Subject: compact servo motor, 8,000 a year

Hello,

We sell drives, cables and motors online to small machine builders, and need a compact brushless servo motor for feeders and labelling heads. It is a middle-priced product: buyers compare prices, but a motor that comes back costs us more than a slightly dearer part. We expect to sell 8,000 a year.

It should give 0.26 N m continuously at standstill, 0.77 N m for up to a second, 8000 rpm and 160 W, from our 230 V three-phase drives. The drive reads 2000 lines per turn, an index and commutation signals on a 5 V supply, and needs a circuit that opens when the winding is too hot. A belt pulls on the middle of the free shaft end with 150 N. The air reaches 40 °C, and there are water jets and oil mist, so IP66 with the cables on.

Our customers' machines have a 55 mm square pad for a 40 j6 spigot, 2.5 mm high, with four M5 socket-head screws on a 63 mm circle, put in from the motor's side. Their hubs need a 9 k6 shaft reaching 19.7 mm from the mounting face, with a 3 mm key and an M3 thread in its end. Our cables end in M23 plugs, nine-pole for power and 17-pole for feedback. The user must be able to lead them forward or backward without opening the motor. Either way, stay within 135 mm behind the mounting face, 110 mm overall height and 1.2 kg.

Each motor travels alone by parcel and must survive a one-metre drop in its carton. Most returns are motors that "don't run right", so any of them must start on any of our drives with nothing for the buyer to adjust.

The maker winds and assembles small motors. Nobody there can solder once a winding is in its body. Longer, stronger versions will follow, and they must share the large tools.

Regards

The designer's answer:

## What the ratings ask for

At 8000 rpm (838 rad/s), 160 W is 160 / 838 = 0.19 N m, so the 0.26 N m at standstill sizes the magnets and copper. The 150 N belt pull sizes the shaft and front bearing. Water jets and easy replacement decide the joints and the connectors.

## Fitting everything behind a 55 mm pad

Four sections follow one another: a 9 mm flange, 57 mm of stator housing, 31 mm of rear housing and a 16.5 mm cover, 113.5 mm in all.

| Choice | Taken | Alternative | Why it loses |
|---|---|---|---|
| Body | extruded middle between cast ends | one cast can | each longer version needs a new large die |
| Tie screws | in the side walls | in the corners | the M5 heads sit there, 22.3 mm across and up from the axis |
| Winding | nine coils, one per tooth, six poles | coils spanning a whole pole | end turns span 18 mm instead of about 8.5 mm, and cross each other |
| Encoder | complete unit on its own bearings | disc on the shaft, reader on the housing | the gap shifts with heat: 84 mm × (23 − 12) × 10⁻⁶ × 60 K = 0.06 mm |
| Connectors | on top, swivelling 180° | fixed in the rear cover | the cables cannot be led forward |

The corners of the stator housing are scooped out for 41 mm behind the flange, which leaves about 0.4 mm beside an M5 head. The M3 × 70 tie screws run from the mounting face, with their heads sunk, and hold 7.5 mm of thread in the rear housing.

## Torque from a 25 mm bore

The stator is 48 mm outside, 25 mm in the bore and 25.2 mm long. Continuous torque needs a shear in the gap of 0.26 / (2π × 0.0125² × 0.0252) = 10.5 kPa, which is modest for neodymium magnets. Each coil has 120 turns and 2.75 ohms, three in series per phase. At 1.05 A crest the copper loses 3 × 8.25 × 1.05² / 2 = 14 W cold and about 19 W at 120 °C, which leaves through the shrunk-in stack and the housing.

At the peak's 3.4 A the hot copper loses 19 × (3.4 / 1.05)² = 199 W. At standstill one phase can take two thirds of it, so its 17 g warm by 133 / (17 × 0.385) = 20 K in one second, from 120 to 140 °C; the wire stands 180 °C. The voltage between lines at 8000 rpm is estimated at 178 to 191 V, below the drive's 230 V; this is still to be measured.

Six poles at 8000 rpm give 400 Hz, hence stator sheets of 0.35 mm. The rotor turns with the field, so 0.5 mm sheets do there. Each 4 g magnet pulls outward with 0.004 × 0.0103 × 838² = 29 N, or 0.7 MPa on its two ends, bonded to the balancing rings. An aramid wrap goes round all six, and 0.5 mm of running gap is left.

## Carrying the belt

The bearings' centres are 65.3 mm apart and the pull acts 20.9 mm ahead of the front one. The front bearing takes 150 × 86.2 / 65.3 = 198 N, the rear one 48 N. The front one is a 6001 in the flange, so most of the load goes straight into the machine. Bending stress is highest in the 11.6 mm grinding relief at its shoulder: 2990 N mm / 153 mm³ = 20 MPa nominal; even a notch factor of 4 makes only 80 MPa, against over 300 MPa in fatigue for 42CrMo4.

Circlips hold the front bearing on both rings, so a blow on the shaft in transit shifts the rotor by no more than their play and the bearing's own. The rear 608 floats against a wave washer, 35 N/mm × (2.06 − 1.1) mm = 34 N, so that lengths may vary and grow. Both bearings have non-contact seals, because rubbing ones would add heat at this speed.

## Keeping water out

Each spigot in the stator housing has an O-ring of 1.5 mm cord in 1.2 mm of room, squeezed by 20%. The cover's gasket is squeezed as much, and each connector has a seal under its base and one on its neck. Tie, cover and connector screws end in blind threads or pass outside the seals. At the shaft, the lip runs at π × 0.012 × 8000 / 60 = 5 m/s, so the seal is of FKM. It comes out from the front.

## Pieces and how they are made

| Piece | Material | Process | What it asks of the shape |
|---|---|---|---|
| Front flange, rear housing, cover | A380 | die cast, machined at fits and joints | 1° draft outside, 1.5° or more on cores |
| Stator housing | 6063-T6 | extruded, sawn, bored | one section, with the tie holes in it |
| Shaft | 42CrMo4 | turned, hardened under the seal, ground | reliefs at ground shoulders |
| 72 stator sheets | M270-35A | progressive die | one outline |
| 50 rotor sheets | M400-50A | compound die | bore true to the flats |
| 2 balancing rings | brass C260 | compound die | plain disc |
| 9 slot liners | PET film; aramid papers on both sides aren't in the model yet | die cut, folded hot | four straight folds |
| 2 insulators, 9 wedges, 2 thermostat holders | PPS-GF40 | injection moulded | draft, thin even walls |
| Connection ring | FR4 | circuit board | flat |
| Cover gasket | NBR | steel-rule die | flat |

Bought: bearings, seals, circlips, magnets, wire, encoder, thermostats, both M23 receptacles, internal plugs and screws.

## No soldering inside the body

The coil ends are wrapped on 18 pins in the rear insulator. The connection ring is soldered on these while the stator is still on the bench; it links the coils and carries a three-way socket. Two 150 °C thermostats lie on two coil heads each, in insulating holders with sockets of their own. All three sockets stand through windows in the rear housing's floor.

Three phase leads and two thermostat leads plug in there, and eleven encoder leads plug into the encoder. A short link from one thermostat's plug to the other's puts the two in series. The earth lead has a ring terminal on a milled, unpainted seat. Each connector's hood slides off forward, so it is wired on the bench and its plugs go down through the open elbow.

## Assembly and service

1. Wind, solder, test and varnish the stator; slide it into the warmed housing from the rear.
2. Build the rotor into the flange and enter both from the front.
3. Add the wave washer and rear housing; tighten the tie screws.
4. Fit the connectors and push in the phase and thermostat plugs.
5. Fit the encoder, plug it in and phase it with 1 A from U to V. Lock its hub, then trim its body in the slots of its coupling.
6. Close the cover, run the motor and press in the key.

Phasing every motor the same way is what lets a buyer swap one for another.

## Check against the brief

- **0.26 N m continuous, 0.77 N m peak:** to be tested. Estimates are 0.26 to 0.27 and 0.84 to 0.87 N m, so the continuous margin is thin; if the test falls short, the stack must grow into the 14 mm of length left.
- **8000 rpm, 160 W, 230 V, air of 40 °C:** to be tested.
- **2000 lines, index, commutation, 5 V:** met by the bought encoder.
- **Over-temperature circuit:** to be tested. One thermostat's holder touches coils of two phases only, so at standstill it would feel the third one late. Two in series therefore lie on four neighbouring coils, and as the phases follow one another from coil to coil, these take in all three. Before release both must be tried with the shaft held still.
- **150 N on the shaft:** met, at 80 MPa in the notched shaft and a front bearing life of (5000 / 198)³ × 10⁶ / (8000 × 60) = 33,500 hours.
- **IP66:** to be tested, with sealed plugs. The receptacles' IP67 doesn't cover jets, so IP66 must be ordered too. NBR and FKM resist oil mist; the O-rings' rubber must still be named. The shaft seal wears, and needs renewing every 3 to 12 months. That stays open: a longer-lasting seal must be found, or the buyer asked whether users will renew it.
- **Pad, spigot, screws, shaft, M23 plugs:** met but for one limit: 55 mm square, 40 j6 × 2.5 mm, 5.8 mm holes on 63 mm, 9 × 19.7 mm with a 3 mm key and M3, nine and 17 poles. The shaft end's lower limit, drawn as 0, must be +0.001 mm for k6.
- **Cables forward or backward:** open until the buyer gives his plugs' size and the machine plates' height. Plugs must be under 28 mm across, since the two lie 28 mm apart. The forward mouths are 39 mm behind the mounting face, so a longer plug needs a machine plate that ends below it, about 40 mm above the shaft's axis. Swinging a connector sweeps about 56 mm from the centre line, so it is set before a close neighbour is mounted.
- **135 mm behind the face:** met by the motor itself, 121 mm with the connectors turned back and 116 mm otherwise; plugs that point back reach further, and the buyer must say whether they count.
- **110 mm high:** met, 96.4 mm.
- **1.2 kg:** met, about 1.0 kg.
- **One-metre drop:** to be tested. The connectors stand 41 mm above the body and need support in the carton, so its two foam halves must be cut to hold them as well as the body; they aren't in the model yet.
- **Starts on any drive:** to be tested on every motor, after phasing.
- **No soldering in the body:** met.
- **Shared large tools:** met for the castings, extrusion and lamination dies. A longer stack needs a new wedge mould and liner die, both small.
- **Middle price at 8,000 a year:** not costed; parts, tools and labour must be priced before release.

design.py (build123d, millimetres) builds the pieces and their assembly, and ends with product, the parts list, where each made piece names the folder of its shop programs. Its other words: bodies: what moves as one, the first standing still; joins: how the copies of a body hold; joints: a tree, each at 0 in the pose drawn; holds_by: the pair that keeps a setting, or hand, or load; flexible: thin and springy; cables: drawn only; order: each copy with the way it comes from, and how far; show: about six seconds of the product at work; stands: false if it is held, hung or bolted down; mounted: what a wall, door or bench holds; in_place: wound, tied or threaded where it sits; yearly: how many are made in a year; spec: the ratings, loads, sizes and flows of such a product; drives: what moves each axis; tolerances: datums, sizes and fits that matter, by piece. Part 1 of 2:

FILE: design.py
"""Brushless servo motor: 55 mm flange, 0.26 N m, 8000 rpm, 2000-line encoder, two swivelling M23 connectors.

The shaft lies along x and the mounting face is x = 0. Pieces on the shaft's axis are built along their own z,
with their y toward the connectors. Names that end in _X are distances behind the mounting face.
"""

import math

from build123d import *


# ---- Body
SIDE, CORNER = 55, 3
AXIS_HEIGHT = SIDE / 2
HOUSING_X, REAR_X, COVER_X, END_X = 9, 66, 97, 113.5
DRAFT, CORE_DRAFT = 1, 1.5  # die castings, outside and inside
LEAD_IN, SEAL_LEAD, EDGE_BREAK = 0.4, 1, 0.3  # chamfers; the length of one that a seal passes
M3, M25 = (3, 0.5), (2.5, 0.45)  # diameter, pitch
M3_CLEAR, M25_CLEAR = 3.4, 2.9
DRILL_POINT = 140

PILOT_D, PILOT_H = 40, 2.5
BOLT_CIRCLE, BOLT_HOLE = 63, 5.8
FACE_POCKET_R, FACE_POCKET_W, FACE_POCKET_DEPTH, FACE_POCKET_ARC = 15.6, 4, 4, 60
RELIEF_POCKET_D, RELIEF_POCKET_DEPTH = 4.4, 6
FRONT_BOSS_D, FRONT_BOSS_X, FRONT_WELL_D, FRONT_WELL_X = 33, 18.4, 40.6, 5
TIE_HOLES = [(across * 23.4, up * 13.5) for across, up in ((1, 1), (-1, 1), (-1, -1), (1, -1))]
TIE_LENGTH, TIE_SINK_D, TIE_SINK = 70, 6, 3.5

# ---- Spigots, each with an O-ring of 1.5 mm cord
FRONT_BORE, STATOR_D = 46, 48
SPIGOT_H, SPIGOT_PLAY = 5, 0.03
CORD, GROOVE_DEPTH, GROOVE_W, GROOVE_FROM = 1.5, 1.2, 2.1, 1.2

# ---- Stator housing
FLUTE_PITCH, FLUTE_W, FLUTE_DEPTH = 20.5, 3.6, 1.5
SCOOP_R, SCOOP_CENTRE, SCOOP_END_X = 7.5, 24.3, 50  # room for M5 socket heads and their key
EXTRUDED_BORE = 45
CLOCK_D, CLOCK_R, CLOCK_DEPTH, CLOCK_PLAY = 8, 19.95, 3, 0.15  # a notch in the stator's shoulder, for the lug that clocks it

# ---- Bearings (bore, outside, width, inner ring's outside), seal and circlips
FRONT_BEARING, FRONT_BEARING_X = (12, 28, 8, 17.1), 7  # 6001
REAR_BEARING, REAR_BEARING_X = (8, 22, 7, 12.5), 72.8  # 608
SEAL_D, SEAL_W, SEAL_X, WEB_D = 22, 7, -2, 20
BORE_CLIP_GROOVE, BORE_CLIP_T = 29.4, 1.2  # DIN 472 28
SHAFT_CLIP_GROOVE, SHAFT_CLIP_T = 11.5, 1  # DIN 471 12
CLIP_PLAY = 0.1
WAVE_H = 1.1  # 2.06 free, 35 N/mm; the toleranced lengths and the bearings' widths keep it within 0.94 to 1.5, or 39 to 20 N
FRONT_BEARING_END_X = FRONT_BEARING_X + FRONT_BEARING[2]
WAVE_X = REAR_BEARING_X + REAR_BEARING[2]

# ---- Rear housing
REAR_LENGTH = COVER_X - REAR_X
WALL, TOP_WALL, FLOOR = 2.3, 3, 3
REAR_WELL_D = 42.6
TOWER_D, TOWER_H, TOWER_BORE, TOWER_MOUTH_D, TOWER_MOUTH_H = 26.6, 17.5, 16, 23.6, 5
BOSS_R, RIB_R, RIB_DEPTH = 2.9, 2.5, 6.6
TIE_BOSS_H, TIE_THREAD = 11.5, 8.5
EARTH_AT, EARTH_THREAD, EARTH_TURN = (21.2, 5), 6.2, 105
EARTH_SEAT_H, EARTH_SEAT_W, EARTH_SEAT_RUN, EARTH_CUT = 12.5, 6, 6, 0.5
WINDOW, WINDOW_R, PHASE_TURN, SENSOR_TURNS = (5.6, 13), 17.6, 45, (135, 215)  # the stator's three sockets stand through the floor
POWER_LEAD, SENSOR_LEAD, ENCODER_LEAD = 1.4, 0.7, 0.8
LEAD_HOLE = 13
TERMINAL_T, TERMINAL_BARREL, TERMINAL_LENGTH, LOCK_WASHER_T = 0.75, 3.3, 9, 0.4

# ---- Rear cover
COVER_LENGTH = END_X - COVER_X
COVER_SCREWS = [(19, 22.5), (-19, 22.5), (-22.5, -19), (22.5, -19)]
COVER_SCREW_LENGTH, COVER_THREAD = 25, 9.4
COVER_EDGE, COVER_BOSS_D, COVER_BOSS_H = 1, 40, 1
REBATE_SIDE, REBATE_CORNER, REBATE = 53.6, 2.3, 1.2  # the lip round it seats on the housing, and sets the squeeze at 20%
GASKET_T, GASKET_SIDE, GASKET_OPEN, GASKET_EAR, GASKET_NOTCH = 1.5, 53.3, 23.5, 4.8, 3.2

# ---- Shaft: 9 k6 end with a DIN 6885 keyway
SHAFT_D, TIP_X, TIP_CHAMFER, SHOULDER_X, SHOULDER_R, NECK_END_X, TAIL_X = 9, -19.7, 0.5, -3, 0.4, 83, 106
KEY_W, KEYWAY_W, KEYWAY_DEPTH, KEY_LENGTH = 3, 2.98, 1.85, 14
KEYWAY_LENGTH = TIP_CHAMFER + KEY_LENGTH
TIP_CENTRE, TIP_THREAD = 4, 9  # centre hole DIN 332-D M3, to draw a hub on and hold it
COLLAR_D, CORE_BORE, WAIST_D, NECK_D, TAIL_D = 15, 12, 11, 7.8, 6
BEARING_GRIP, CORE_GRIP, TAIL_PLAY = 0.005, 0.05, 0.02
RELIEF_W, RELIEF_DEPTH, CENTRE_HOLE = 1.1, 0.2, 2.5

# ---- Stator: 9 slots, one coil of 120 turns on each tooth
SHEET, SHEETS, STACK_X = 0.35, 72, 27.2  # the stack is gauged to height within 0.2, by a sheet more or less
STACK = SHEET * SHEETS
STACK_END_X = STACK_X + STACK
SLOTS, FIRST_TOOTH = 9, 35
SLOT_PITCH = 360 / SLOTS
STATOR_BORE, STATOR_GRIP = 25, 0.08  # the shrink fit stays tight with the housing at 100 C
TOOTH_W, SLOT_MOUTH, MOUTH_R, SHOE_R, SLOT_FLOOR_R = 5, 2, 13.2, 13.6, 21
PEG_R, PEG_HOLE, PEG_D, PEG_H, PEG_TEETH = 21.6, 1.7, 1.5, 2, (0, 4, 5)  # the insulators fit one way round
# From the coils to the steel it is 2.6 mm of creepage, over the liner's ends and round its lips.
LINER_T, LINER_BEND, LIP_BEND, LINER_OVER = 0.25, 0.5, 0.25, 2.4
WEDGE_OVER, WEDGE_PLAY, FIN_ROOT, FIN_TIP, FIN_END_R = 3.8, 0.05, 0.9, 0.8, 20.6
PLATE_T, PLATE_D, PLATE_BORE, GATE_FLAT, SADDLE_H, SADDLE_EDGE = 1.6, 45.6, 25.2, 0.3, 2.8, 0.8
RIM_BORE, RIM_H, CHEEK_R, CHEEK_T, CHEEK_H = 43.2, 7, 13.8, 2.2, 6.2
COIL_FROM, COIL_TO, COIL_HEAD, COIL_GAP, WIRE_D = 14.9, 19.6, 3.2, 1.05, 0.31
COIL_TOP = SADDLE_H + COIL_HEAD
PIN_D, PIN_PITCH, PIN_FROM, PIN_LENGTH, WRAP_H = 0.5, 2.9, 2.6, 8, 1
POST_D, POST_H = 1.6, 8
BOARD_T = 1.6
RING_D, RING_BORE, PIN_HOLE, PHASE_HOLE, RING_PLAY = 41, 23, 0.8, 1, 0.15
RING_X = STACK_END_X + POST_H
# Each thermostat is potted in a closed holder: 0.8 mm of solid wall and over 6 mm of creepage part it from all that is live.
THERMOSTAT = (2.4, 9, 4.5)
HOLDER, HOLDER_CORNER, HOLDER_H, HOLDER_FLOOR, HOLDER_FOOT, HOLDER_TAB, HOLDER_TAB_H = (4.5, 11.1), 1, 9.5, 0.9, 14, 3, 1.2
HOLDER_X = STACK_END_X + COIL_TOP

# ---- Keyed plugs inside the motor (ways, pitch, width, height of the socket)
PHASE_PLUG, SENSOR_PLUG, ENCODER_PLUG = (3, 4, 10.4, 9.5), (2, 2, 4.6, 4.5), (11, 1.25, 15, 4.2)
SOCKET_T, SOCKET_WALL, SOCKET_FLOOR, PLUG_GRIP, LEAD_POCKET = 4.2, 0.7, 1.6, 3.1, 1
PHASE_PIN_D, PHASE_TAIL, SENSOR_PIN_D, SENSOR_TAIL, CRIMP_WALL = 0.7, 2.2, 0.5, 1.5, 0.2

# ---- Rotor: 6 poles
CORE_SHEET, CORE_SHEETS = 0.5, 50
CORE_LENGTH = CORE_SHEET * CORE_SHEETS
POLES, CORE_FLAT_R, RIDGE_H, POCKET_W = 6, 9, 0.6, 9.2
MAGNET_W, MAGNET_D, WRAP_D = 8.7, 23.4, 24
BALANCE_T = 1.5
COLLAR_X, SEAT_END_X = STACK_X - BALANCE_T, STACK_X + CORE_LENGTH + BALANCE_T

# ---- Encoder. It runs on bearings of its own, and its sprung coupling takes up the shaft's run-out and growth.
ENCODER_SEAT_H = 18
ENCODER_X = REAR_X + ENCODER_SEAT_H
ENCODER_D, ENCODER_FROM, ENCODER_TO, HEADER_UP = 35, 2, 17, 11.8
COUPLING_T, COUPLING_D, COUPLING_ARC, PHASING_ARC, COUPLING_SLOT = 0.3, 46.8, 40, 20, 2.7
ENCODER_SCREW_R, ENCODER_SCREWS, ENCODER_THREAD = 20.5, (165, 345), 6.6
HUB_D, HUB_FROM, HUB_COLLAR_D, SET_SCREW_X, SET_SCREWS = 10, 1, 12, 103.7, (180, 270)

# ---- Connectors: M23 x 1 receptacles on a 19.8 mm square of screws
SWIVEL_X, SWIVEL_PITCH = 80, 28
BASE_SIDE, BASE_EAR, BASE_BLOCK_H, BASE_H, BASE_SCREW_PITCH, BASE_THREAD = 25.5, 2.2, 10.5, 13, 19.8, 4.6
NOSE_HEIGHT, ELBOW_TOP, BARREL_D, BARREL_LENGTH, MOUTH = 26.7, 41.4, 27, 22.5, 41
NOSE_D, NOSE_BORE, NOSE_PITCH, THREAD_END = 23, 20, 1, 28.5
SWIVEL_BORE, SWIVEL_NECK_D, PASSAGE_D, INSERT_D = 21, 17.4, 15, 17
SCALLOP_R, SCALLOP_PITCH = 4.5, 22.8  # room for the screws' heads and a straight key
SEAM = [(2.5, BASE_H), (2.5, 29), (5, 32), (9.5, 35), (14, 39.6)]  # between elbow and hood, as (behind the swivel, up)
SEAM_W, LAP_D, LAP_H = 0.2, 23, 16.5  # the elbow laps under the hood
INSERT_FROM, INSERT_TO, CONTACT_TIP, CONTACT_TAIL = 32, 14, 38.5, 12.5  # ahead of the swivel


def polar(radius, degrees):
    return radius * math.cos(math.radians(degrees)), radius * math.sin(math.radians(degrees))


def tan(degrees):
    return math.tan(math.radians(degrees))


def turned(at, degrees):
    return tuple(Vector(*at).rotate(Axis.Z, degrees))[:2]


def tooth_turn(number):
    return FIRST_TOOTH + number * SLOT_PITCH


def flank(radius):
    """Half the width of a stator slot, at this distance along its middle."""
    return radius * tan(SLOT_PITCH / 2) - TOOTH_W / 2 / math.cos(math.radians(SLOT_PITCH / 2))


BASE_SCREWS = [(a * BASE_SCREW_PITCH / 2, b * BASE_SCREW_PITCH / 2) for a in (-1, 1) for b in (-1, 1)]
ENCODER_HOLES = [polar(ENCODER_SCREW_R, turn) for turn in ENCODER_SCREWS]
PEGS = [polar(PEG_R, tooth_turn(number)) for number in PEG_TEETH]
# Contacts (across, up) about the nose's axis. Power: A, B, C, D of 2 mm, then E, F, G, H, L of 1 mm.
POWER_CONTACTS = [(2, 4.2), (-2, 4.2), (-4.6, -0.4), (4.6, -0.4)]
SPARE_CONTACTS = [(4, -4.2), (1.4, -5.6), (-1.4, -5.6), (-4, -4.2), (0, -1.5)]
SIGNAL_CONTACTS = [polar(5.8, 75 - k * 360 / 11) for k in range(11)] + [polar(2.9, 90 - k * 72) for k in range(5)] + [(0, 0)]
# Rows of (x, y, corner radius): a stator slot, open to the bore, and the rotor core with a ridge between its magnets.
SLOT_SIDE = [(STATOR_BORE / 2 - 1, SLOT_MOUTH / 2, 0.2), (MOUTH_R, SLOT_MOUTH / 2, 0.2), (SHOE_R, flank(SHOE_R), 0.3),
             (SLOT_FLOOR_R, flank(SLOT_FLOOR_R), LINER_BEND + LINER_T)]
SLOT_OUTLINE = [(x, -y, r) for x, y, r in SLOT_SIDE] + SLOT_SIDE[::-1]
LIP_TURN = math.degrees(math.atan2(flank(SHOE_R) - SLOT_MOUTH / 2, SHOE_R - MOUTH_R))
CORE_OUTLINE = [(*turned((CORE_FLAT_R + rise, side * POCKET_W / 2), pole * 360 / POLES), 0.2)
                for pole in range(POLES) for rise, side in ((RIDGE_H, -1), (0, -1), (0, 1), (RIDGE_H, 1))]
EAR_NEAR, EAR_FAR = (distance - GASKET_EAR - 0.1 for distance in COVER_SCREWS[0])
GASKET_HALF = [(EAR_FAR, -GASKET_OPEN, 1), (EAR_FAR, -EAR_NEAR, GASKET_EAR), (GASKET_OPEN, -EAR_NEAR, 1),
               (GASKET_OPEN, EAR_FAR, 1), (EAR_NEAR, EAR_FAR, GASKET_EAR), (EAR_NEAR, GASKET_OPEN, 1)]
GASKET_OPENING = GASKET_HALF + [(-x, y, r) for x, y, r in GASKET_HALF[::-1]]
# The gasket's rim is notched at each screw, so that the screws stand outside the seal.
RIM, NOTCH, (SCREW_NEAR, SCREW_FAR) = GASKET_SIDE / 2, GASKET_NOTCH / 2, COVER_SCREWS[0]
RIM_HALF = [(RIM, -RIM, REBATE_CORNER), (RIM, -SCREW_NEAR - NOTCH, 0.5), (SCREW_FAR - NOTCH, -SCREW_NEAR - NOTCH, 1.5),
            (SCREW_FAR - NOTCH, NOTCH - SCREW_NEAR, 1.5), (RIM, NOTCH - SCREW_NEAR, 0.5),
            (RIM, RIM, REBATE_CORNER), (SCREW_NEAR + NOTCH, RIM, 0.5), (SCREW_NEAR + NOTCH, SCREW_FAR - NOTCH, 1.5),
            (SCREW_NEAR - NOTCH, SCREW_FAR - NOTCH, 1.5), (SCREW_NEAR - NOTCH, RIM, 0.5)]
GASKET_RIM = RIM_HALF + [(-x, y, r) for x, y, r in RIM_HALF[::-1]]


def outline(rows, plane=Plane.XY):
    """A face through rows of (x, y), or (x, y, radius) where the corner is rounded."""
    with BuildSketch(plane) as sketch:
        with BuildLine():
            Polyline(*[row[:2] for row in rows], close=True)
        make_face()
        for x, y, radius in (row for row in rows if len(row) == 3):
            fillet(sketch.vertices().sort_by_distance((x, y, 0))[0], radius)
    return sketch.sketch


def section(rows):
    """Half the section of a round feature, from rows of (radius, z)."""
    return outline(rows, Plane.XZ)


def drafted(sketch, start, end, angle):
    """A prism that has the sketch's outline at z = start and narrows toward z = end."""
    way = math.copysign(1, end - start)
    with BuildPart() as prism:
        extrude(Plane.XY.offset(start) * sketch, abs(end - start), dir=(0, 0, way))
        draft(prism.faces().filter_by(lambda face: abs(face.normal_at().Z) < 0.1), Plane.XY.offset(start), way * angle)
    return prism.part


def tap_drill_depth(thread, depth):
    """How deep the drill's full diameter goes under a blind thread."""
    return depth + 1.6 * thread[1]


def tapped_hole(thread, depth):
    """A blind tapped hole from z = 0 down, with the drill's run-on and point."""
    major, minor, drilled = thread[0] / 2, (thread[0] - thread[1]) / 2, tap_drill_depth(thread, depth)
    with BuildPart() as hole:
        revolve(section([(0, 0), (major, 0), (major, -depth), (minor, -depth), (minor, -drilled),
                         (0, -drilled - minor / tan(DRILL_POINT / 2))]), Axis.Z)
    return hole.part


def spigot(bore, root, way):
    """Rows for the outside of a spigot with its O-ring groove, from the root to the tip."""
    radius, groove = (bore - SPIGOT_PLAY) / 2, bore / 2 - GROOVE_DEPTH
    rows = [(radius, 0), (radius, GROOVE_FROM), (groove, GROOVE_FROM), (groove, GROOVE_FROM + GROOVE_W),
            (radius, GROOVE_FROM + GROOVE_W), (radius, SPIGOT_H - LEAD_IN), (radius - LEAD_IN, SPIGOT_H)]
    return [(r, root + way * z) for r, z in rows]


def square(side=SIDE, corner=CORNER, above=0):
    """The body's outline, which may run on above its top."""
    with BuildSketch() as sketch:
        with Locations((0, above / 2)):
            RectangleRounded(side, side + above, corner)
    return sketch.sketch


def square_room(top_wall):
    """The opening at the cover joint, with the bosses of the cover screws."""
    inner = SIDE / 2 - WALL
    with BuildSketch() as room:
        with Locations((0, (WALL - top_wall) / 2)):
            Rectangle(2 * inner, SIDE - WALL - top_wall)
        for x, y in COVER_SCREWS:
            wall = (x, SIDE) if y > 0 else (math.copysign(SIDE, x), y)
            SlotArc(Edge.make_line((x, y), wall), 2 * BOSS_R, mode=Mode.SUBTRACT)
    return room.sketch


def rounded(sketch, radius):
    """The sketch with its sharp corners rounded."""
    def sharp(vertex):
        a, b = [edge.tangent_at(Vector(vertex)) for edge in sketch.edges() if edge.distance_to(vertex) < 1e-6]
        return abs(a.dot(b)) < 0.999
    return sketch.face().fillet_2d(radius, [vertex for vertex in sketch.face().vertices() if sharp(vertex)])


def rear_mouth():
    """The rear housing's opening at the cover joint."""
    with BuildSketch() as mouth:
        add(square_room(TOP_WALL))
        rib = SIDE / 2 - RIB_DEPTH
        for side in (-1, 1):  # ribs under the connectors' screws
            inner = side * (SWIVEL_PITCH - BASE_SCREW_PITCH) / 2
            SlotArc(Edge.make_line((inner, rib + RIB_R), (inner, SIDE)), 2 * RIB_R, mode=Mode.SUBTRACT)
            with Locations((side * (COVER_SCREWS[0][0] + SIDE / 4), rib + SIDE / 4)):
                Rectangle(SIDE / 2, SIDE / 2, mode=Mode.SUBTRACT)
    return rounded(mouth.sketch, 1.1)


def cover_mouth():
    """The rear cover's opening at its joint."""
    return rounded(square_room(WALL), 1.3)


def rear_room():
    """The inside of the rear housing, down to its floor."""
    return drafted(rear_mouth(), REAR_LENGTH, FLOOR, CORE_DRAFT)


def lead_hole(above=0):
    """The cored hole under a connector, from z = 0 down."""
    depth, lean = RIB_DEPTH + 3, tan(2 * CORE_DRAFT)
    with BuildPart() as hole:
        revolve(section([(0, above), (LEAD_HOLE / 2 + above * lean, above), (LEAD_HOLE / 2 - depth * lean, -depth), (0, -depth)]), Axis.Z)
    return hole.part


def relief_pocket(above=0):
    """A cored pocket from z = 0 down."""
    mouth, lean = RELIEF_POCKET_D / 2, tan(4)
    with BuildPart() as pocket:
        revolve(section([(0, above), (mouth + above * lean, above), (mouth - RELIEF_POCKET_DEPTH * lean, -RELIEF_POCKET_DEPTH, 1),
                         (0, -RELIEF_POCKET_DEPTH)]), Axis.Z)
    return pocket.part


def make_front_flange():
    pilot, seal, web, seat, groove = PILOT_D / 2, SEAL_D / 2, WEB_D / 2, FRONT_BEARING[1] / 2, BORE_CLIP_GROOVE / 2
    tip, lean = HOUSING_X + SPIGOT_H, tan(2 * CORE_DRAFT)
    with BuildPart() as flange:
        add(drafted(square(), HOUSING_X, 0, DRAFT))
        revolve(section([(0, -PILOT_H), (pilot - LEAD_IN, -PILOT_H), (pilot, LEAD_IN - PILOT_H), (pilot, 0), (0, 0)]), Axis.Z)
        revolve(section([(0, HOUSING_X), *spigot(FRONT_BORE, HOUSING_X, 1), (0, tip)]), Axis.Z)
        # the well between spigot and bearing boss
        boss_root = FRONT_BOSS_D / 2 + (FRONT_BOSS_X - FRONT_WELL_X) * tan(CORE_DRAFT)
        revolve(section([(0, FRONT_WELL_X), (FRONT_WELL_D / 2 - (tip - FRONT_WELL_X) * lean, FRONT_WELL_X, 1),
                         (FRONT_WELL_D / 2, tip), (0, tip)]), Axis.Z, mode=Mode.SUBTRACT)
        revolve(section([(0, 0), (boss_root + 1.2, 0), (boss_root + 1.2, FRONT_WELL_X), (boss_root, FRONT_WELL_X, 1),
                         (FRONT_BOSS_D / 2, FRONT_BOSS_X), (0, FRONT_BOSS_X)]), Axis.Z)
        # seats of the shaft seal and of the bearing, with the circlip's groove
        clip_end = FRONT_BEARING_END_X + BORE_CLIP_T + CLIP_PLAY
        revolve(section([(0, -PILOT_H), (seal + LEAD_IN, -PILOT_H), (seal, SEAL_LEAD - PILOT_H), (seal, SEAL_X + SEAL_W), (web, SEAL_X + SEAL_W),
                         (web, FRONT_BEARING_X), (seat, FRONT_BEARING_X), (seat, FRONT_BEARING_END_X), (groove, FRONT_BEARING_END_X),
                         (groove, clip_end), (seat, clip_end), (seat, FRONT_BOSS_X - LEAD_IN), (seat + LEAD_IN, FRONT_BOSS_X),
                         (0, FRONT_BOSS_X)]), Axis.Z, mode=Mode.SUBTRACT)
        with BuildSketch(Plane.XY.offset(-PILOT_H)):  # pockets that keep the casting's walls even
            for turn in range(45, 360, 90):
                SlotArc(Edge.make_circle(FACE_POCKET_R, start_angle=turn - FACE_POCKET_ARC / 2, end_angle=turn + FACE_POCKET_ARC / 2), FACE_POCKET_W)
        extrude(amount=FACE_POCKET_DEPTH, dir=(0, 0, 1), taper=5, mode=Mode.SUBTRACT)
        fillet(flange.edges().filter_by_position(Axis.Z, FACE_POCKET_DEPTH - PILOT_H, FACE_POCKET_DEPTH - PILOT_H), 0.8)
        with Locations(*[(up, across, HOUSING_X) for across, up in TIE_HOLES]):  # the same from behind
            add(relief_pocket(), mode=Mode.SUBTRACT)
        with PolarLocations(BOLT_CIRCLE / 2, 4, start_angle=45):
            Hole(BOLT_HOLE / 2)
        with Locations(Plane.XY.rotated((180, 0, 0))), Locations(*TIE_HOLES):
            CounterBoreHole(M3_CLEAR / 2, TIE_SINK_D / 2, TIE_SINK)
    return flange.part


def housing_profile():
    """The extruded section: two flutes in each side, the bore with stock, four holes for the tie screws."""
    with BuildSketch() as profile:
        RectangleRounded(SIDE, SIDE, CORNER)
        with GridLocations(SIDE + FLUTE_W - 2 * FLUTE_DEPTH, FLUTE_PITCH, 2, 2):
            Circle(FLUTE_W / 2, mode=Mode.SUBTRACT)
        fillet([v for v in profile.vertices() if abs(v.X) > SIDE / 2 - 0.01 and abs(v.Y) < FLUTE_PITCH / 2 + FLUTE_W], 0.5)
        Circle(EXTRUDED_BORE / 2, mode=Mode.SUBTRACT)
        with Locations(*TIE_HOLES):
            Circle(M3_CLEAR / 2, mode=Mode.SUBTRACT)
    return profile.sketch


def make_stator_housing():
    length, front, rear, shoulder = REAR_X - HOUSING_X, FRONT_BORE / 2, STATOR_D / 2, STACK_X - HOUSING_X
    with BuildPart() as housing:
        extrude(housing_profile(), length)
        # the stator stops on the shoulder; both mouths lead an O-ring in
        revolve(section([(0, 0), (front + LEAD_IN, 0), (front, SEAL_LEAD), (front, shoulder), (rear, shoulder), (rear, length - SEAL_LEAD),
                         (rear + LEAD_IN, length), (0, length)]), Axis.Z, mode=Mode.SUBTRACT)
        with BuildSketch(Plane.XY.offset(shoulder)):  # the notch that clocks the stator
            with Locations(polar(CLOCK_R, FIRST_TOOTH)):
                Circle(CLOCK_D / 2)
        extrude(amount=-CLOCK_DEPTH, mode=Mode.SUBTRACT)
        with BuildSketch():
            with GridLocations(2 * SCOOP_CENTRE, 2 * SCOOP_CENTRE, 2, 2):
                Circle(SCOOP_R)
        extrude(amount=SCOOP_END_X - HOUSING_X, mode=Mode.SUBTRACT)
    return housing.part


def make_rear_housing(earth_seat=True):
    seat, shoulder, bore, lean = REAR_BEARING[1] / 2, WAVE_X + WAVE_H - REAR_X, TOWER_BORE / 2, tan(CORE_DRAFT)
    top = Plane(origin=(0, SIDE / 2, SWIVEL_X - REAR_X), x_dir=(1, 0, 0), z_dir=(0, 1, 0))
    with BuildPart() as housing:
        add(drafted(square(above=2 * CORNER), REAR_LENGTH, 0, DRAFT))
        split(bisect_by=top, keep=Keep.BOTTOM)  # the milled seat of the connectors
        add(rear_room(), mode=Mode.SUBTRACT)
        revolve(section([(REAR_WELL_D / 2, 0), *spigot(STATOR_D, 0, -1), (REAR_WELL_D / 2 + 2 * SPIGOT_H * lean, -SPIGOT_H)]), Axis.Z)
        # bearing tower, and the bosses of encoder, tie and earth screws
        root = TOWER_D / 2 + (TOWER_H - FLOOR) * lean
        revolve(section([(0, 0), (root + 1, 0), (root + 1, FLOOR), (root, FLOOR, 0.8), (TOWER_D / 2, TOWER_H), (0, TOWER_H)]), Axis.Z)
        bosses = [(hole, ENCODER_SEAT_H) for hole in ENCODER_HOLES] + [(hole, TIE_BOSS_H) for hole in TIE_HOLES]
        for (x, y), height in bosses + [(EARTH_AT, EARTH_SEAT_H + EARTH_CUT)]:
            with BuildSketch(Plane.XY.offset(FLOOR)):
                SlotArc(Edge.make_line((x, y), (math.copysign(SIDE / 2 - BOSS_R - 0.9, x), y)), 2 * (BOSS_R + (height - FLOOR) * lean))
            extrude(amount=height - FLOOR, dir=(0, 0, 1), taper=CORE_DRAFT)
        if earth_seat:  # milled, and kept free of paint
            with BuildSketch(Plane.XY.offset(EARTH_SEAT_H)):
                with Locations(EARTH_AT):
                    SlotCenterToCenter(EARTH_SEAT_RUN, EARTH_SEAT_W, rotation=90)
            extrude(amount=EARTH_CUT, mode=Mode.SUBTRACT)
        revolve(section([(0, 0), (TOWER_MOUTH_D / 2, 0), (seat, TOWER_MOUTH_H), (seat, shoulder), (bore, shoulder),
                         (bore, TOWER_H), (0, TOWER_H)]), Axis.Z, mode=Mode.SUBTRACT)
        with BuildSketch():  # windows for the phase socket and the thermostats' sockets; they narrow to lead these in
            with Locations(*[Location(polar(WINDOW_R, turn), turn) for turn in (PHASE_TURN, *SENSOR_TURNS)]):
                RectangleRounded(*WINDOW, 1.2)
        extrude(amount=FLOOR, dir=(0, 0, 1), taper=2 * CORE_DRAFT, mode=Mode.SUBTRACT)
        with Locations(top), GridLocations(SWIVEL_PITCH, 0, 2, 1):
            add(lead_hole(), mode=Mode.SUBTRACT)
            with Locations(*BASE_SCREWS):
                add(tapped_hole(M25, BASE_THREAD), mode=Mode.SUBTRACT)
        with Locations(*[Location((x, y, 0), (180, 0, 0)) for x, y in TIE_HOLES]):
            add(tapped_hole(M3, TIE_THREAD), mode=Mode.SUBTRACT)
        with Locations(*[(x, y, REAR_LENGTH) for x, y in COVER_SCREWS]):
            add(tapped_hole(M3, COVER_THREAD), mode=Mode.SUBTRACT)
        with Locations(*[(x, y, ENCODER_SEAT_H) for x, y in ENCODER_HOLES]):
            add(tapped_hole(M25, ENCODER_THREAD), mode=Mode.SUBTRACT)
        with Locations((*EARTH_AT, EARTH_SEAT_H)):
            add(tapped_hole(M3, EARTH_THREAD), mode=Mode.SUBTRACT)
    return housing.part


def make_rear_cover():
    with BuildPart() as cover:
        extrude(square(), COVER_LENGTH, taper=DRAFT)
        fillet(cover.edges().group_by(Axis.Z)[-1], COVER_EDGE)
        with BuildSketch(Plane.XY.offset(COVER_LENGTH)):
            Circle(COVER_BOSS_D / 2)
        extrude(amount=COVER_BOSS_H, taper=15)
        add(drafted(cover_mouth(), 0, COVER_LENGTH - WALL, CORE_DRAFT), mode=Mode.SUBTRACT)
        fillet(cover.faces().filter_by(Plane.XY).sort_by(Axis.Z)[1].edges(), 0.8)
        extrude(square(REBATE_SIDE, REBATE_CORNER), REBATE, mode=Mode.SUBTRACT)
        with Locations(*COVER_SCREWS):
            Hole(M3_CLEAR / 2)
    return cover.part


def make_cover_gasket():
    with BuildPart() as gasket:
        with BuildSketch():
            add(outline(GASKET_RIM))
            add(outline(GASKET_OPENING), mode=Mode.SUBTRACT)
        extrude(amount=GASKET_T)
    return gasket.part


def shaft_rows():
    """The shaft's outline from tip to tail, as (radius, x)."""
    end, front, rear = SHAFT_D / 2, (FRONT_BEARING[0] + BEARING_GRIP) / 2, (REAR_BEARING[0] + BEARING_GRIP) / 2
    collar, core, waist, neck, tail = COLLAR_D / 2, (CORE_BORE + CORE_GRIP) / 2, WAIST_D / 2, NECK_D / 2, (TAIL_D - TAIL_PLAY) / 2
    return [(end - TIP_CHAMFER, TIP_X), (end, TIP_X + TIP_CHAMFER), (end, SHOULDER_X, SHOULDER_R),
            (front - 0.6, SHOULDER_X), (front, SHOULDER_X + 1.5),
            (front, FRONT_BEARING_END_X), (collar - 0.3, FRONT_BEARING_END_X), (collar, FRONT_BEARING_END_X + 0.3),
            (collar, COLLAR_X - 0.3), (collar - 0.3, COLLAR_X), (core, COLLAR_X), (core, SEAT_END_X + 0.3), (waist, SEAT_END_X + 2),
            (waist, REAR_BEARING_X - 0.3), (waist - 0.3, REAR_BEARING_X), (rear, REAR_BEARING_X), (rear, WAVE_X + 0.2),
            (neck, WAVE_X + 1), (neck, NECK_END_X), (tail, NECK_END_X), (tail, TAIL_X - LEAD_IN), (tail - LEAD_IN, TAIL_X)]


# (diameter of the floor, front edge): the circlip's groove, then a grinding relief at each shoulder
SHAFT_GROOVES = [(SHAFT_CLIP_GROOVE, FRONT_BEARING_X - RELIEF_W), (FRONT_BEARING[0] - 2 * RELIEF_DEPTH, FRONT_BEARING_END_X - RELIEF_W),
                 (REAR_BEARING[0] - 2 * RELIEF_DEPTH, REAR_BEARING_X), (TAIL_D - 2 * RELIEF_DEPTH, NECK_END_X)]


def make_shaft():
    with BuildPart() as shaft:
        revolve(section([(0, TIP_X + TIP_CENTRE / 2 / tan(30)), (TIP_CENTRE / 2, TIP_X), *shaft_rows(),
                         (CENTRE_HOLE / 2, TAIL_X), (0, TAIL_X - CENTRE_HOLE / 2 / tan(30))]), Axis.Z)
        with Locations(Location((0, 0, TIP_X), (180, 0, 0))):
            add(tapped_hole(M3, TIP_THREAD), mode=Mode.SUBTRACT)
        for floor, x in SHAFT_GROOVES:
            revolve(section([(floor / 2, x), (COLLAR_D, x), (COLLAR_D, x + RELIEF_W), (floor / 2, x + RELIEF_W)]), Axis.Z, mode=Mode.SUBTRACT)
        with BuildSketch(Plane.YZ.offset(SHAFT_D / 2 - KEYWAY_DEPTH)):  # keyway, open at the tip
            with Locations((0, TIP_X)):
                SlotOverall(2 * KEYWAY_LENGTH, KEYWAY_W, rotation=90)
        extrude(amount=KEY_W, mode=Mode.SUBTRACT)
    return shaft.part


def slotted_ring(outside, bore):
    """A ring with the stator's nine slots."""
    slot = outline(SLOT_OUTLINE)
    with BuildSketch() as ring:
        Circle(outside / 2)
        Circle(bore / 2, mode=Mode.SUBTRACT)
        with PolarLocations(0, SLOTS, start_angle=FIRST_TOOTH + SLOT_PITCH / 2):
            add(slot, mode=Mode.SUBTRACT)
    return ring.sketch


def make_stator_lamination():
    with BuildPart() as lamination:
        extrude(slotted_ring(STATOR_D + STATOR_GRIP, STATOR_BORE), SHEET)
        with Locations(*PEGS):
            Hole(PEG_HOLE / 2)
    return lamination.part


def make_rotor_lamination():
    with BuildPart() as lamination:
        extrude(outline(CORE_OUTLINE), CORE_SHEET)
        Hole(CORE_BORE / 2)
    return lamination.part


def mirrored(side):
    """The rows of a whole outline, from those on one side of the x axis."""
    return side + [(x, -y, *radius) for x, y, *radius in side[::-1]]


def liner_inside():
    """Rows of the liner's inner face, from the edge of a lip to the slot's floor."""
    fold, floor = LIP_TURN - SLOT_PITCH / 2, SLOT_FLOOR_R - LINER_T
    edge = Vector(MOUTH_R, SLOT_MOUTH / 2) + Vector(polar(LINER_T, LIP_TURN - 90))
    knee = Vector(SHOE_R, flank(SHOE_R)) + Vector(polar(LINER_T / math.cos(math.radians(fold / 2)), LIP_TURN - fold / 2 - 90))
    return [(edge.X, edge.Y), (knee.X, knee.Y, LIP_BEND), (floor, flank(floor) - LINER_T / math.cos(math.radians(SLOT_PITCH / 2)), LINER_BEND)]


def make_slot_liner():
    outside = [SLOT_SIDE[-1], (SHOE_R, flank(SHOE_R), LIP_BEND + LINER_T), (MOUTH_R, SLOT_MOUTH / 2)]
    with BuildPart() as liner:  # its lips cover the backs of the teeth's shoes
        extrude(outline(mirrored(outside + liner_inside())), STACK + 2 * LINER_OVER, dir=(0, 0, 1))
    return liner.part


WEDGE_R, WEDGE_HALF = turned((COIL_FROM - WEDGE_PLAY, -TOOTH_W / 2 - LINER_T), SLOT_PITCH / 2)  # its widest line


def make_slot_wedge():
    """Along x, with z outward from its widest line: a cap that shuts the liner's lips, and a fin between the two phases in the slot."""
    edge, knee, _ = liner_inside()
    root, half = WEDGE_R + (WEDGE_HALF - FIN_ROOT / 2) * tan(SLOT_PITCH / 2), STACK / 2 + WEDGE_OVER
    rows = mirrored([edge, knee, (WEDGE_R, WEDGE_HALF), (root, FIN_ROOT / 2), (FIN_END_R, FIN_TIP / 2)])
    ends = [(half - abs(z) * tan(DRAFT), z) for z in (MOUTH_R - WEDGE_R, 0, SLOT_FLOOR_R - WEDGE_R)]
    with BuildPart() as wedge:
        extrude(outline([(y, x - WEDGE_R, *radius) for x, y, *radius in rows], Plane.YZ), half, both=True)
        extrude(outline(ends + [(-x, z) for x, z in ends[::-1]], Plane.XZ), TOOTH_W, both=True, mode=Mode.INTERSECT)
    return wedge.part


def insulator():
    """What both end insulators share."""
    lean, half = (RIM_H - PLATE_T) * tan(DRAFT / 2), TOOTH_W / 2
    saddle = outline([(-half, PLATE_T), (half, PLATE_T), (half, SADDLE_H, SADDLE_EDGE), (-half, SADDLE_H, SADDLE_EDGE)], Plane.YZ.offset(CHEEK_R))
    with BuildPart() as plate:
        extrude(slotted_ring(PLATE_D, PLATE_BORE), PLATE_T)
        revolve(section([(RIM_BORE / 2, PLATE_T), (PLATE_D / 2, PLATE_T), (PLATE_D / 2 - lean, RIM_H), (RIM_BORE / 2 + lean, RIM_H)]), Axis.Z)
        for tooth in range(SLOTS):  # rounded saddles, which lift the wire over the liners' ends
            extrude(saddle.rotate(Axis.Z, tooth_turn(tooth)), COIL_TO + 0.4 - CHEEK_R, dir=(*polar(1, tooth_turn(tooth)), 0))
        with BuildSketch(Plane.XY.offset(PLATE_T)):  # cheeks that keep the coils out of the bore
            with PolarLocations(CHEEK_R, SLOTS, start_angle=FIRST_TOOTH):
                Rectangle(CHEEK_T, TOOTH_W)
        extrude(amount=CHEEK_H - PLATE_T, taper=DRAFT / 2)
        with Locations(*[(x, y, -PEG_H / 2) for x, y in PEGS]):  # pegs that set it on the stack
            Cone(PEG_D / 2 - PEG_H * tan(2 * DRAFT), PEG_D / 2, PEG_H)
    return plate.part


def make_front_insulator():
    with BuildPart() as front:
        add(insulator())
        with BuildSketch():  # the lug that clocks the stator in its housing
            with Locations(polar(CLOCK_R, FIRST_TOOTH)):
                Circle(CLOCK_D / 2 - CLOCK_PLAY)
            Circle(PLATE_D / 2 - 0.5, mode=Mode.SUBTRACT)
        extrude(amount=PLATE_T)
        with Locations(Location((PLATE_D / 2 - GATE_FLAT, 0, 0), (0, -DRAFT / 2, 0))):  # a flat keeps the gate's vestige off the housing's bore
            Box(RIM_H, PLATE_D, 3 * RIM_H, align=(Align.MIN, Align.CENTER, Align.CENTER), mode=Mode.SUBTRACT)
    return front.part


def pin_at(tooth, side):
    """The terminal pin of a coil's start (1) or finish (-1)."""
    return turned((CHEEK_R, side * PIN_PITCH / 2), tooth_turn(tooth))


PINS = [pin_at(tooth, side) for tooth in range(SLOTS) for side in (1, -1)]


def make_rear_insulator(pin_holes=True):
    with BuildPart() as rear:
        add(insulator())
        with BuildSketch(Plane.XY.offset(CHEEK_H)):  # posts that carry the connection ring
            with PolarLocations(CHEEK_R, SLOTS, start_angle=FIRST_TOOTH):
                Circle(POST_D / 2)
        extrude(amount=POST_H - CHEEK_H, taper=DRAFT)
        with BuildSketch(Plane.XY.offset(COIL_TOP)):  # the notches that place the thermostats' holders
            for turn in SENSOR_TURNS:
                with PolarLocations(RIM_BORE / 2, 1, start_angle=turn):
                    Rectangle(HOLDER_TAB, HOLDER_TAB + 2 * RING_PLAY)
        extrude(amount=RIM_H, mode=Mode.SUBTRACT)
        if pin_holes:  # the pins are moulded in
            with Locations(*[(x, y, PIN_FROM) for x, y in PINS]):
                add(make_terminal_pin(), mode=Mode.SUBTRACT)
    return rear.part


def make_terminal_pin():
    with BuildPart() as pin:
        Cylinder(PIN_D / 2, PIN_LENGTH, align=(Align.CENTER, Align.CENTER, Align.MIN))
        chamfer(pin.edges().sort_by(Axis.Z)[-1], 0.15)
    return pin.part


def make_coil():
    top, foot, eye = STACK / 2 + COIL_TOP, STACK / 2 + CHEEK_H + 0.2, PIN_D / 2 + 0.02
    with BuildPart() as coil:  # it fills its half of each slot
        for radius in (COIL_FROM, COIL_TO):
            with BuildSketch(Plane.YZ.offset(radius)):
                RectangleRounded(2 * radius * tan(SLOT_PITCH / 2) - COIL_GAP, 2 * top, 2.2)
        loft()
        with BuildSketch(Plane.YZ):
            RectangleRounded(TOOTH_W + 2 * LINER_T, STACK + 2 * SADDLE_H, SADDLE_H - LINER_OVER)
        extrude(amount=STATOR_D, mode=Mode.SUBTRACT)
        for y in (-PIN_PITCH / 2, PIN_PITCH / 2):  # the winder wraps start and finish round their pins
            with Locations((CHEEK_R, y, foot)):
                add(tube(2 * (eye + WIRE_D), 2 * eye, WRAP_H))
            with BuildLine():
                FilletPolyline((COIL_FROM + 0.25, y, top - 0.5), (COIL_FROM + 0.25, y, foot + WRAP_H / 2),
                               (CHEEK_R + eye + WIRE_D / 2, y, foot + WRAP_H / 2), radius=0.4)
            with BuildSketch(Plane.XY.offset(top - 0.5)):
                with Locations((COIL_FROM + 0.25, y)):
                    Circle(WIRE_D / 2)
            sweep()
    return coil.part


def ways_of(plug):
    """Where a plug's ways lie along it."""
    ways, pitch, _, _ = plug
    return [(way - (ways - 1) / 2) * pitch for way in range(ways)]


PHASE_PINS = [turned((WINDOW_R, along), PHASE_TURN) for along in ways_of(PHASE_PLUG)]  # U, V, W
SENSOR_PINS = [turned((WINDOW_R, along), turn) for turn in SENSOR_TURNS for along in ways_of(SENSOR_PLUG)]  # two for each thermostat


def holder_notch(turn):
    """Rows of the notch in the connection ring that a thermostat's holder stands in."""
    floor, half = WINDOW_R - HOLDER[0] / 2 - RING_PLAY, HOLDER[1] / 2 + RING_PLAY
    return [(*turned(row[:2], turn), *row[2:]) for row in mirrored([(RING_D / 2 + 1, half), (floor, half, HOLDER_CORNER)])]


def make_connection_ring():
    with BuildPart() as ring:
        with BuildSketch():
            Circle(RING_D / 2)
            Circle(RING_BORE / 2, mode=Mode.SUBTRACT)
            for turn in SENSOR_TURNS:
                add(outline(holder_notch(turn)), mode=Mode.SUBTRACT)
        extrude(amount=BOARD_T)
        with Locations(*PINS):
            Hole(PIN_HOLE / 2)
        with Locations(*PHASE_PINS):
            Hole(PHASE_HOLE / 2)
    return ring.part


def make_thermostat_holder():
    with BuildPart() as holder:  # it lies on the heads of two coils
        with BuildSketch():
            RectangleRounded(*HOLDER, HOLDER_CORNER)
        extrude(amount=HOLDER_H, taper=DRAFT / 2)
        with BuildSketch():  # the foot, which the connection ring holds down
            RectangleRounded(HOLDER[0] - 0.6, HOLDER_FOOT, HOLDER_CORNER)
        extrude(amount=POST_H - COIL_TOP - RING_PLAY, taper=DRAFT)
        with BuildSketch():  # the tab, which lies in the insulator's notch
            Rectangle(PLATE_D / 2 - WINDOW_R - 0.2, HOLDER_TAB, align=(Align.MIN, Align.CENTER))
        extrude(amount=HOLDER_TAB_H, taper=DRAFT)
        with BuildSketch(Plane.XY.offset(HOLDER_FLOOR)):
            RectangleRounded(THERMOSTAT[0] + 0.1, THERMOSTAT[1] + 0.1, 0.3)
        extrude(amount=HOLDER_H, taper=-DRAFT / 2, mode=Mode.SUBTRACT)
    return holder.part


def make_thermostat():
    with BuildPart() as thermostat:
        Box(*THERMOSTAT, align=(Align.CENTER, Align.CENTER, Align.MIN))
        fillet(thermostat.edges().filter_by(Axis.Z), 0.6)
    return thermostat.part


def make_magnet():
    with BuildPart() as magnet:
        with BuildSketch():
            Circle(MAGNET_D / 2)
            with Locations((CORE_FLAT_R, 0)):
                Rectangle(MAGNET_D, MAGNET_W, align=(Align.MIN, Align.CENTER), mode=Mode.INTERSECT)
        extrude(amount=CORE_LENGTH)
    return magnet.part


def tube(outside, bore, length):
    with BuildPart() as part:
        revolve(section([(bore / 2, 0), (outside / 2, 0), (outside / 2, length), (bore / 2, length)]), Axis.Z)
    return part.part


def make_balancing_ring():
    with BuildPart() as ring:  # one at each end shuts the magnets in, and takes the cut that balances the rotor
        with BuildSketch():
            Circle(MAGNET_D / 2)
        extrude(amount=BALANCE_T)
        Hole(CORE_BORE / 2)
    return ring.part


def make_rotor_wrap():
    return tube(WRAP_D, MAGNET_D, CORE_LENGTH)


def make_key():
    with BuildPart() as key:  # its round nose begins behind the shaft's chamfer, so that a hub is centred first
        with BuildSketch(Plane.YZ):
            SlotOverall(KEY_LENGTH, KEY_W, rotation=90)
        extrude(amount=KEY_W)
        chamfer(key.faces().sort_by(Axis.X)[-1].edges(), 0.2)
    return key.part


def make_encoder_body():
    outer, bore = ENCODER_D / 2, HUB_D / 2 + 0.05
    with BuildPart() as body:  # with its bearings, lamp, disc and board
        revolve(section([(bore, ENCODER_FROM), (outer - EDGE_BREAK, ENCODER_FROM), (outer, ENCODER_FROM + EDGE_BREAK),
                         (outer, ENCODER_TO, 1), (bore, ENCODER_TO)]), Axis.Z)
        with BuildSketch(Plane.XY.offset(ENCODER_TO)):  # the step in its cap, for the socket
            with Locations((0, HEADER_UP - SOCKET_T / 2 - 0.5)):
                Rectangle(ENCODER_PLUG[2] + 3, outer, align=(Align.CENTER, Align.MIN))
        extrude(amount=-ENCODER_PLUG[3], mode=Mode.SUBTRACT)
    return body.part


def make_encoder_coupling():
    plate, knee, foot = ENCODER_FROM - COUPLING_T, ENCODER_D / 2 - 1.5, ENCODER_D / 2
    arm = section([(knee - 1, plate), (knee - 0.15, plate), (foot - 0.15, 0), (COUPLING_D / 2, 0), (COUPLING_D / 2, COUPLING_T),
                   (foot, COUPLING_T), (knee, ENCODER_FROM), (knee - 1, ENCODER_FROM)])
    with BuildPart() as coupling:  # its slots let the encoder be turned for phasing
        with Locations((0, 0, plate)):
            add(tube(2 * (knee - 1), HUB_COLLAR_D + 2, COUPLING_T))
        for turn in ENCODER_SCREWS:
            revolve(arm.rotate(Axis.Z, turn - COUPLING_ARC / 2), Axis.Z, COUPLING_ARC)
        with BuildSketch():
            for turn in ENCODER_SCREWS:
                SlotArc(Edge.make_circle(ENCODER_SCREW_R, start_angle=turn - PHASING_ARC / 2, end_angle=turn + PHASING_ARC / 2), COUPLING_SLOT)
        extrude(amount=COUPLING_T, dir=(0, 0, 1), mode=Mode.SUBTRACT)
    return coupling.part


def make_encoder_hub():
    bore, barrel, collar, step, end = TAIL_D / 2, HUB_D / 2, HUB_COLLAR_D / 2, ENCODER_TO + 0.4, TAIL_X - ENCODER_X
    with BuildPart() as hub:  # it slides freely on the shaft's tail until its set screws lock it
        revolve(section([(bore, HUB_FROM + LEAD_IN), (bore + LEAD_IN, HUB_FROM), (barrel, HUB_FROM), (barrel, step), (collar, step),
                         (collar, end - EDGE_BREAK), (collar - EDGE_BREAK, end), (bore, end)]), Axis.Z)
        for turn in SET_SCREWS:
            with BuildSketch(Plane((0, 0, SET_SCREW_X - ENCODER_X), z_dir=(*polar(1, turn), 0))):
                Circle(M3[0] / 2)
            extrude(amount=HUB_COLLAR_D, mode=Mode.SUBTRACT)
    return hub.part


def plug_outline(plug):
    """A plug's section, long along y, with the rib that keys it."""
    half = plug[2] / 2
    return outline(mirrored([(-1.45, half), (0.95, half), (0.95, 1), (1.45, 1)]))


def make_socket(plug, pin=0):
    _, _, width, height = plug
    with BuildPart() as socket:
        Box(SOCKET_T, width + 2 * SOCKET_WALL, height, align=(Align.CENTER, Align.CENTER, Align.MIN))
        chamfer(socket.edges().group_by(Axis.Z)[-1], EDGE_BREAK)
        extrude(Plane.XY.offset(SOCKET_FLOOR) * plug_outline(plug), height, dir=(0, 0, 1), mode=Mode.SUBTRACT)
        if pin:
            with Locations(*[(0, along) for along in ways_of(plug)]):
                Hole(pin / 2)
    return socket.part


def make_socket_pin(plug, pin, tail):
    with BuildPart() as part:
        revolve(section([(0, -tail), (pin / 2, -tail), (pin / 2, plug[3] - 1), (pin / 4, plug[3] - 0.5), (0, plug[3] - 0.5)]), Axis.Z)
    return part.part


def plug_top(plug):
    return plug[3] + PLUG_GRIP


def make_plug(plug, lead, pin=0):
    with BuildPart() as housing:
        extrude(Plane.XY.offset(SOCKET_FLOOR) * plug_outline(plug), plug_top(plug) - SOCKET_FLOOR, dir=(0, 0, 1))
        with Locations(*[(0, along, plug_top(plug)) for along in ways_of(plug)]):
            Box(lead + 0.3, lead + 0.3, 2 * LEAD_POCKET, mode=Mode.SUBTRACT)
            if pin:
                Hole(pin / 2 + CRIMP_WALL)
    return housing.part


def make_crimp_contact(plug, pin):
    outer, mouth, end = pin / 2 + CRIMP_WALL, SOCKET_FLOOR + 0.3, plug_top(plug) - LEAD_POCKET
    with BuildPart() as contact:
        revolve(section([(pin / 2, mouth), (outer, mouth), (outer, end), (0, end), (0, plug[3]), (pin / 2, plug[3])]), Axis.Z)
    return contact.part


def scallops():
    with BuildSketch() as sketch:
        with GridLocations(SCALLOP_PITCH, SCALLOP_PITCH, 2, 2):
            Circle(SCALLOP_R)
    return sketch.sketch

def make_connector_base():
    bore, lip = SWIVEL_BORE / 2, SWIVEL_NECK_D / 2 + 0.05
    with BuildPart() as base:
        with BuildSketch():
            RectangleRounded(BASE_SIDE, BASE_SIDE, 2)
        extrude(amount=BASE_BLOCK_H)
        chamfer(base.edges().group_by(Axis.Z)[-1], 0.5)
        Cylinder(BASE_SIDE / 2 - 0.1, BASE_H, align=(Align.CENTER, Align.CENTER, Align.MIN))
        extrude(Plane.XY.offset(BASE_EAR) * scallops(), BASE_H, mode=Mode.SUBTRACT)
        # bore with the lip that the neck is flared under, and the groove of the face seal
        revolve(section([(0, 0), (9.6, 0), (9.6, 1.5), (lip, 1.5), (lip, 3), (bore, 3), (bore, BASE_H), (0, BASE_H)]), Axis.Z, mode=Mode.SUBTRACT)
        add(tube(24.6, 20.6, GROOVE_DEPTH), mode=Mode.SUBTRACT)
        with Locations(*BASE_SCREWS):
            Hole(M25_CLEAR / 2)
    return base.part


def both_shells():
    """A receptacle's elbow and hood as one solid, without the neck."""
    barrel, foot, back = BARREL_D / 2, BASE_SIDE / 2, BARREL_D / 2 + 0.3
    front = Plane.YZ.offset(-BARREL_LENGTH).shift_origin((-BARREL_LENGTH, 0, NOSE_HEIGHT))
    crown = ELBOW_TOP - NOSE_HEIGHT
    with BuildPart() as shells:
        with BuildSketch(front):
            Circle(barrel)
        extrude(amount=BARREL_LENGTH + back)
        chamfer(shells.faces().sort_by(Axis.X)[0].edges(), 0.4)
        for width, start, end, rise in ((6.5, barrel + 0.1, back, crown), (13, barrel - 1.2, 6, crown - 1.3)):  # the ridge and its shoulders
            for x, height in ((0.6 - BARREL_LENGTH, start), (end, rise)):
                with BuildSketch(front.offset(x + BARREL_LENGTH)):
                    with Locations((0, height - 4)):
                        RectangleRounded(width, 8, 1.5)
            loft()
        with BuildSketch():  # its back is round about the swivel
            Circle(back)
            Rectangle(MOUTH, 2 * back, align=(Align.MAX, Align.CENTER))
        extrude(amount=2 * ELBOW_TOP, mode=Mode.INTERSECT)
        revolve(section([(0, BASE_H), (foot, BASE_H), (barrel - 0.1, BASE_H + 5, 8), (barrel - 0.1, NOSE_HEIGHT), (0, NOSE_HEIGHT)]), Axis.Z)  # the foot flares into the barrel
        for turn, length in ((25, 22), (40, 25), (50, 25)):  # shallow grooves
            with BuildSketch(front.offset(2)):
                with Locations(polar(barrel + 0.15, turn), polar(barrel + 0.15, 180 - turn)):
                    Circle(0.5)
            extrude(amount=length, mode=Mode.SUBTRACT)
        with Locations((-1.5, 0, ELBOW_TOP)):
            Box(5, 3, 2.4, mode=Mode.SUBTRACT)
        with Locations(*[(-0.5, side * (barrel + 1.4), 17.5) for side in (-1, 1)]):
            Sphere(1.9, mode=Mode.SUBTRACT)
    return shells.part


def behind_seam(wider=0):
    """The room of the elbow, which the hood slides over from the front."""
    with BuildPart() as room:
        extrude(outline([*((x - wider, z) for x, z in SEAM), (MOUTH, SEAM[-1][1]), (MOUTH, BASE_H)], Plane.XZ), BARREL_D, both=True)
        with BuildSketch(Plane.YZ.shift_origin((0, 0, NOSE_HEIGHT))):  # the laps
            Circle(LAP_D / 2)
        extrude(amount=MOUTH)
        with BuildSketch(Plane.XY.offset(BASE_H)):
            Circle(LAP_D / 2)
            Rectangle(MOUTH, LAP_D, align=(Align.MIN, Align.CENTER))
        extrude(amount=LAP_H - BASE_H)
    return room.part


def lead_way():
    """The way of the leads through both shells, and the seat of the nose."""
    with BuildPart() as way:
        revolve(outline([(-BARREL_LENGTH, 0), (-BARREL_LENGTH, NOSE_BORE / 2), (-INSERT_TO, NOSE_BORE / 2), (-INSERT_TO, NOSE_BORE / 2 - 0.5),
                         (PASSAGE_D / 2 + 1.5, NOSE_BORE / 2 - 0.5, 8), (PASSAGE_D / 2 + 1.5, 0)]), Axis.X)
        with Locations((0, 0, -NOSE_HEIGHT / 2)):
            Cylinder(PASSAGE_D / 2, NOSE_HEIGHT)
    return way.part


def make_connector_elbow():
    neck, journal = SWIVEL_NECK_D / 2, SWIVEL_BORE / 2 - 0.05
    with BuildPart() as elbow:  # the lower shell, which turns in the base; it leaves all four screws free from above
        add(both_shells())
        add(behind_seam(), mode=Mode.INTERSECT)
        extrude(scallops(), ELBOW_TOP, mode=Mode.SUBTRACT)
        revolve(section([(0, 0.3), (9.4, 0.3), (9.4, 1.45), (neck, 1.45), (neck, 6.5), (journal, 6.5), (journal, 8.4), (9.3, 8.4), (9.3, 10.5),
                         (journal, 10.5), (journal, BASE_H), (0, BASE_H)]), Axis.Z)
        with Locations((0, 0, NOSE_HEIGHT)):
            add(lead_way(), mode=Mode.SUBTRACT)
    return elbow.part


def make_connector_hood():
    with BuildPart() as hood:  # the upper shell, which carries nose and insert
        add(both_shells())
        add(behind_seam(SEAM_W), mode=Mode.SUBTRACT)
        with Locations((0, 0, NOSE_HEIGHT)):
            add(lead_way(), mode=Mode.SUBTRACT)
    return hood.part


def make_connector_nose(plain):
    """Along z from its mouth; the M23 x 1 thread begins behind a plain length."""
    crest, root, end, seat = NOSE_D / 2, NOSE_D / 2 - 0.5, MOUTH - THREAD_END, MOUTH - BARREL_LENGTH
    mouth, turns, lead = NOSE_BORE / 2, int((end - plain) / NOSE_PITCH), NOSE_D / 2 - 0.35
    thread = [(radius, end + (k - turns + step) * NOSE_PITCH) for k in range(turns)
              for radius, step in ((crest, 0.125), (root, 0.44), (root, 0.69), (crest, 1))]
    with BuildPart() as nose:
        revolve(section([(mouth, 0), (lead - 0.3, 0), (lead, 0.3), (lead, end - (turns + 0.2) * NOSE_PITCH), (crest, end - turns * NOSE_PITCH),
                         *thread, (crest, end + 0.7), (root, end + 0.7), (root, seat), (mouth, seat),
                         (mouth, MOUTH - INSERT_TO), (INSERT_D / 2, MOUTH - INSERT_TO),
                         (INSERT_D / 2, MOUTH - INSERT_FROM), (mouth, MOUTH - INSERT_FROM)]), Axis.Z)
        with BuildSketch():  # a flat runs through the thread on each side
            with GridLocations(2 * (root + 0.8), 0, 2, 1):
                Rectangle(2, NOSE_D)
        extrude(amount=end + 1.5, mode=Mode.SUBTRACT)
        with BuildSketch(Plane.XY.offset(end + 2.6)):  # the three lugs of the quick lock
            Circle(crest + 0.3)
            Circle(root - 0.2, mode=Mode.SUBTRACT)
            with PolarLocations(crest, 3, start_angle=30):
                Rectangle(4, 7, mode=Mode.SUBTRACT)
        extrude(amount=1.1)
        with BuildSketch(Plane.XY.offset(end + 2.6)):  # the key under them
            with Locations((0, -root - 0.15)):
                Rectangle(4, 1.3)
        extrude(amount=seat - end - 2.6)
    return nose.part


def make_connector_insert(contacts):
    with BuildPart() as insert:
        with BuildSketch():
            Circle(INSERT_D / 2)
            for places, diameter in contacts:
                with Locations(*places):
                    Circle(diameter / 2, mode=Mode.SUBTRACT)
        extrude(amount=INSERT_FROM - INSERT_TO)
    return insert.part


def make_contact(diameter):
    radius, barrel, length = diameter / 2, diameter / 2 + 0.35, CONTACT_TIP - CONTACT_TAIL
    with BuildPart() as contact:  # pin, then crimp barrel
        revolve(section([(0, 0), (radius / 2, 0), (radius, radius), (radius, CONTACT_TIP - INSERT_FROM), (barrel, CONTACT_TIP - INSERT_FROM),
                         (barrel, length), (0, length)]), Axis.Z)
    return contact.part


def make_friction_sleeve():
    inner, outer, thickness = SWIVEL_NECK_D / 2 - 0.15, SWIVEL_BORE / 2, 0.4
    with BuildPart() as sleeve:  # six waves, which press on the neck
        with BuildSketch():
            for lift, mode in ((thickness, Mode.ADD), (0, Mode.SUBTRACT)):
                with BuildLine():
                    Spline(*[polar((inner, outer - thickness)[k % 2] + lift, 30 * k) for k in range(12)], periodic=True)
                make_face(mode=mode)
        extrude(amount=3.2)
    return sleeve.part


def make_o_ring(bore):
    with BuildPart() as ring:
        Torus((bore + CORD) / 2, CORD / 2)
    return ring.part


def ball_track(bearing, play=0):
    """The room that a bearing's balls sweep."""
    bore, outside, width, _ = bearing
    with BuildPart() as track:
        with Locations((0, 0, width / 2)):
            Torus((bore + outside) / 4 - 0.2, 0.14 * (outside - bore) + play)
    return track.part


def make_inner_ring(bearing):
    with BuildPart() as ring:
        add(tube(bearing[3], bearing[0], bearing[2]))
        add(ball_track(bearing, 0.01), mode=Mode.SUBTRACT)
    return ring.part


def make_outer_ring(bearing):
    with BuildPart() as ring:  # with balls, cage and seals
        add(tube(bearing[1], bearing[3] + 0.5, bearing[2]))
        chamfer(ring.edges().filter_by(GeomType.CIRCLE).group_by(SortBy.RADIUS)[-1], EDGE_BREAK)
        add(ball_track(bearing))
    return ring.part


def make_shaft_seal():
    shaft, room = FRONT_BEARING[0] / 2, (SEAL_D - FRONT_BEARING[0]) / 2
    case = [(0.93, 0), (1, 0.1), (1, 0.9), (0.93, 1), (0.76, 1), (0.72, 0.95), (0.72, 0.28)]
    lip = [(0.3, 0.28), (0.25, 0.42), (0.3, 0.56), (0.3, 0.76), (0.36, 0.8), (0.36, 0.88), (0.3, 0.95), (0.23, 0.95), (0, 0.72), (0.2, 0.28), (0.22, 0)]
    dust_lip = [(0.25, 0.02), (0.25, 0.2), (0, 0.1), (0, 0.04)]
    with BuildPart() as seal:  # its spring side faces the wet outside, and grease is packed between its lips
        revolve(section([(shaft + a * room, b * SEAL_W) for a, b in case] + [(shaft + a * SEAL_W, b * SEAL_W) for a, b in lip]), Axis.Z)
        revolve(section([(shaft + a * SEAL_W, b * SEAL_W) for a, b in dust_lip]), Axis.Z)
        with Locations((0, 0, 0.66 * SEAL_W)):
            Torus(shaft + 0.34 * SEAL_W, 0.5)  # garter spring
    return seal.part
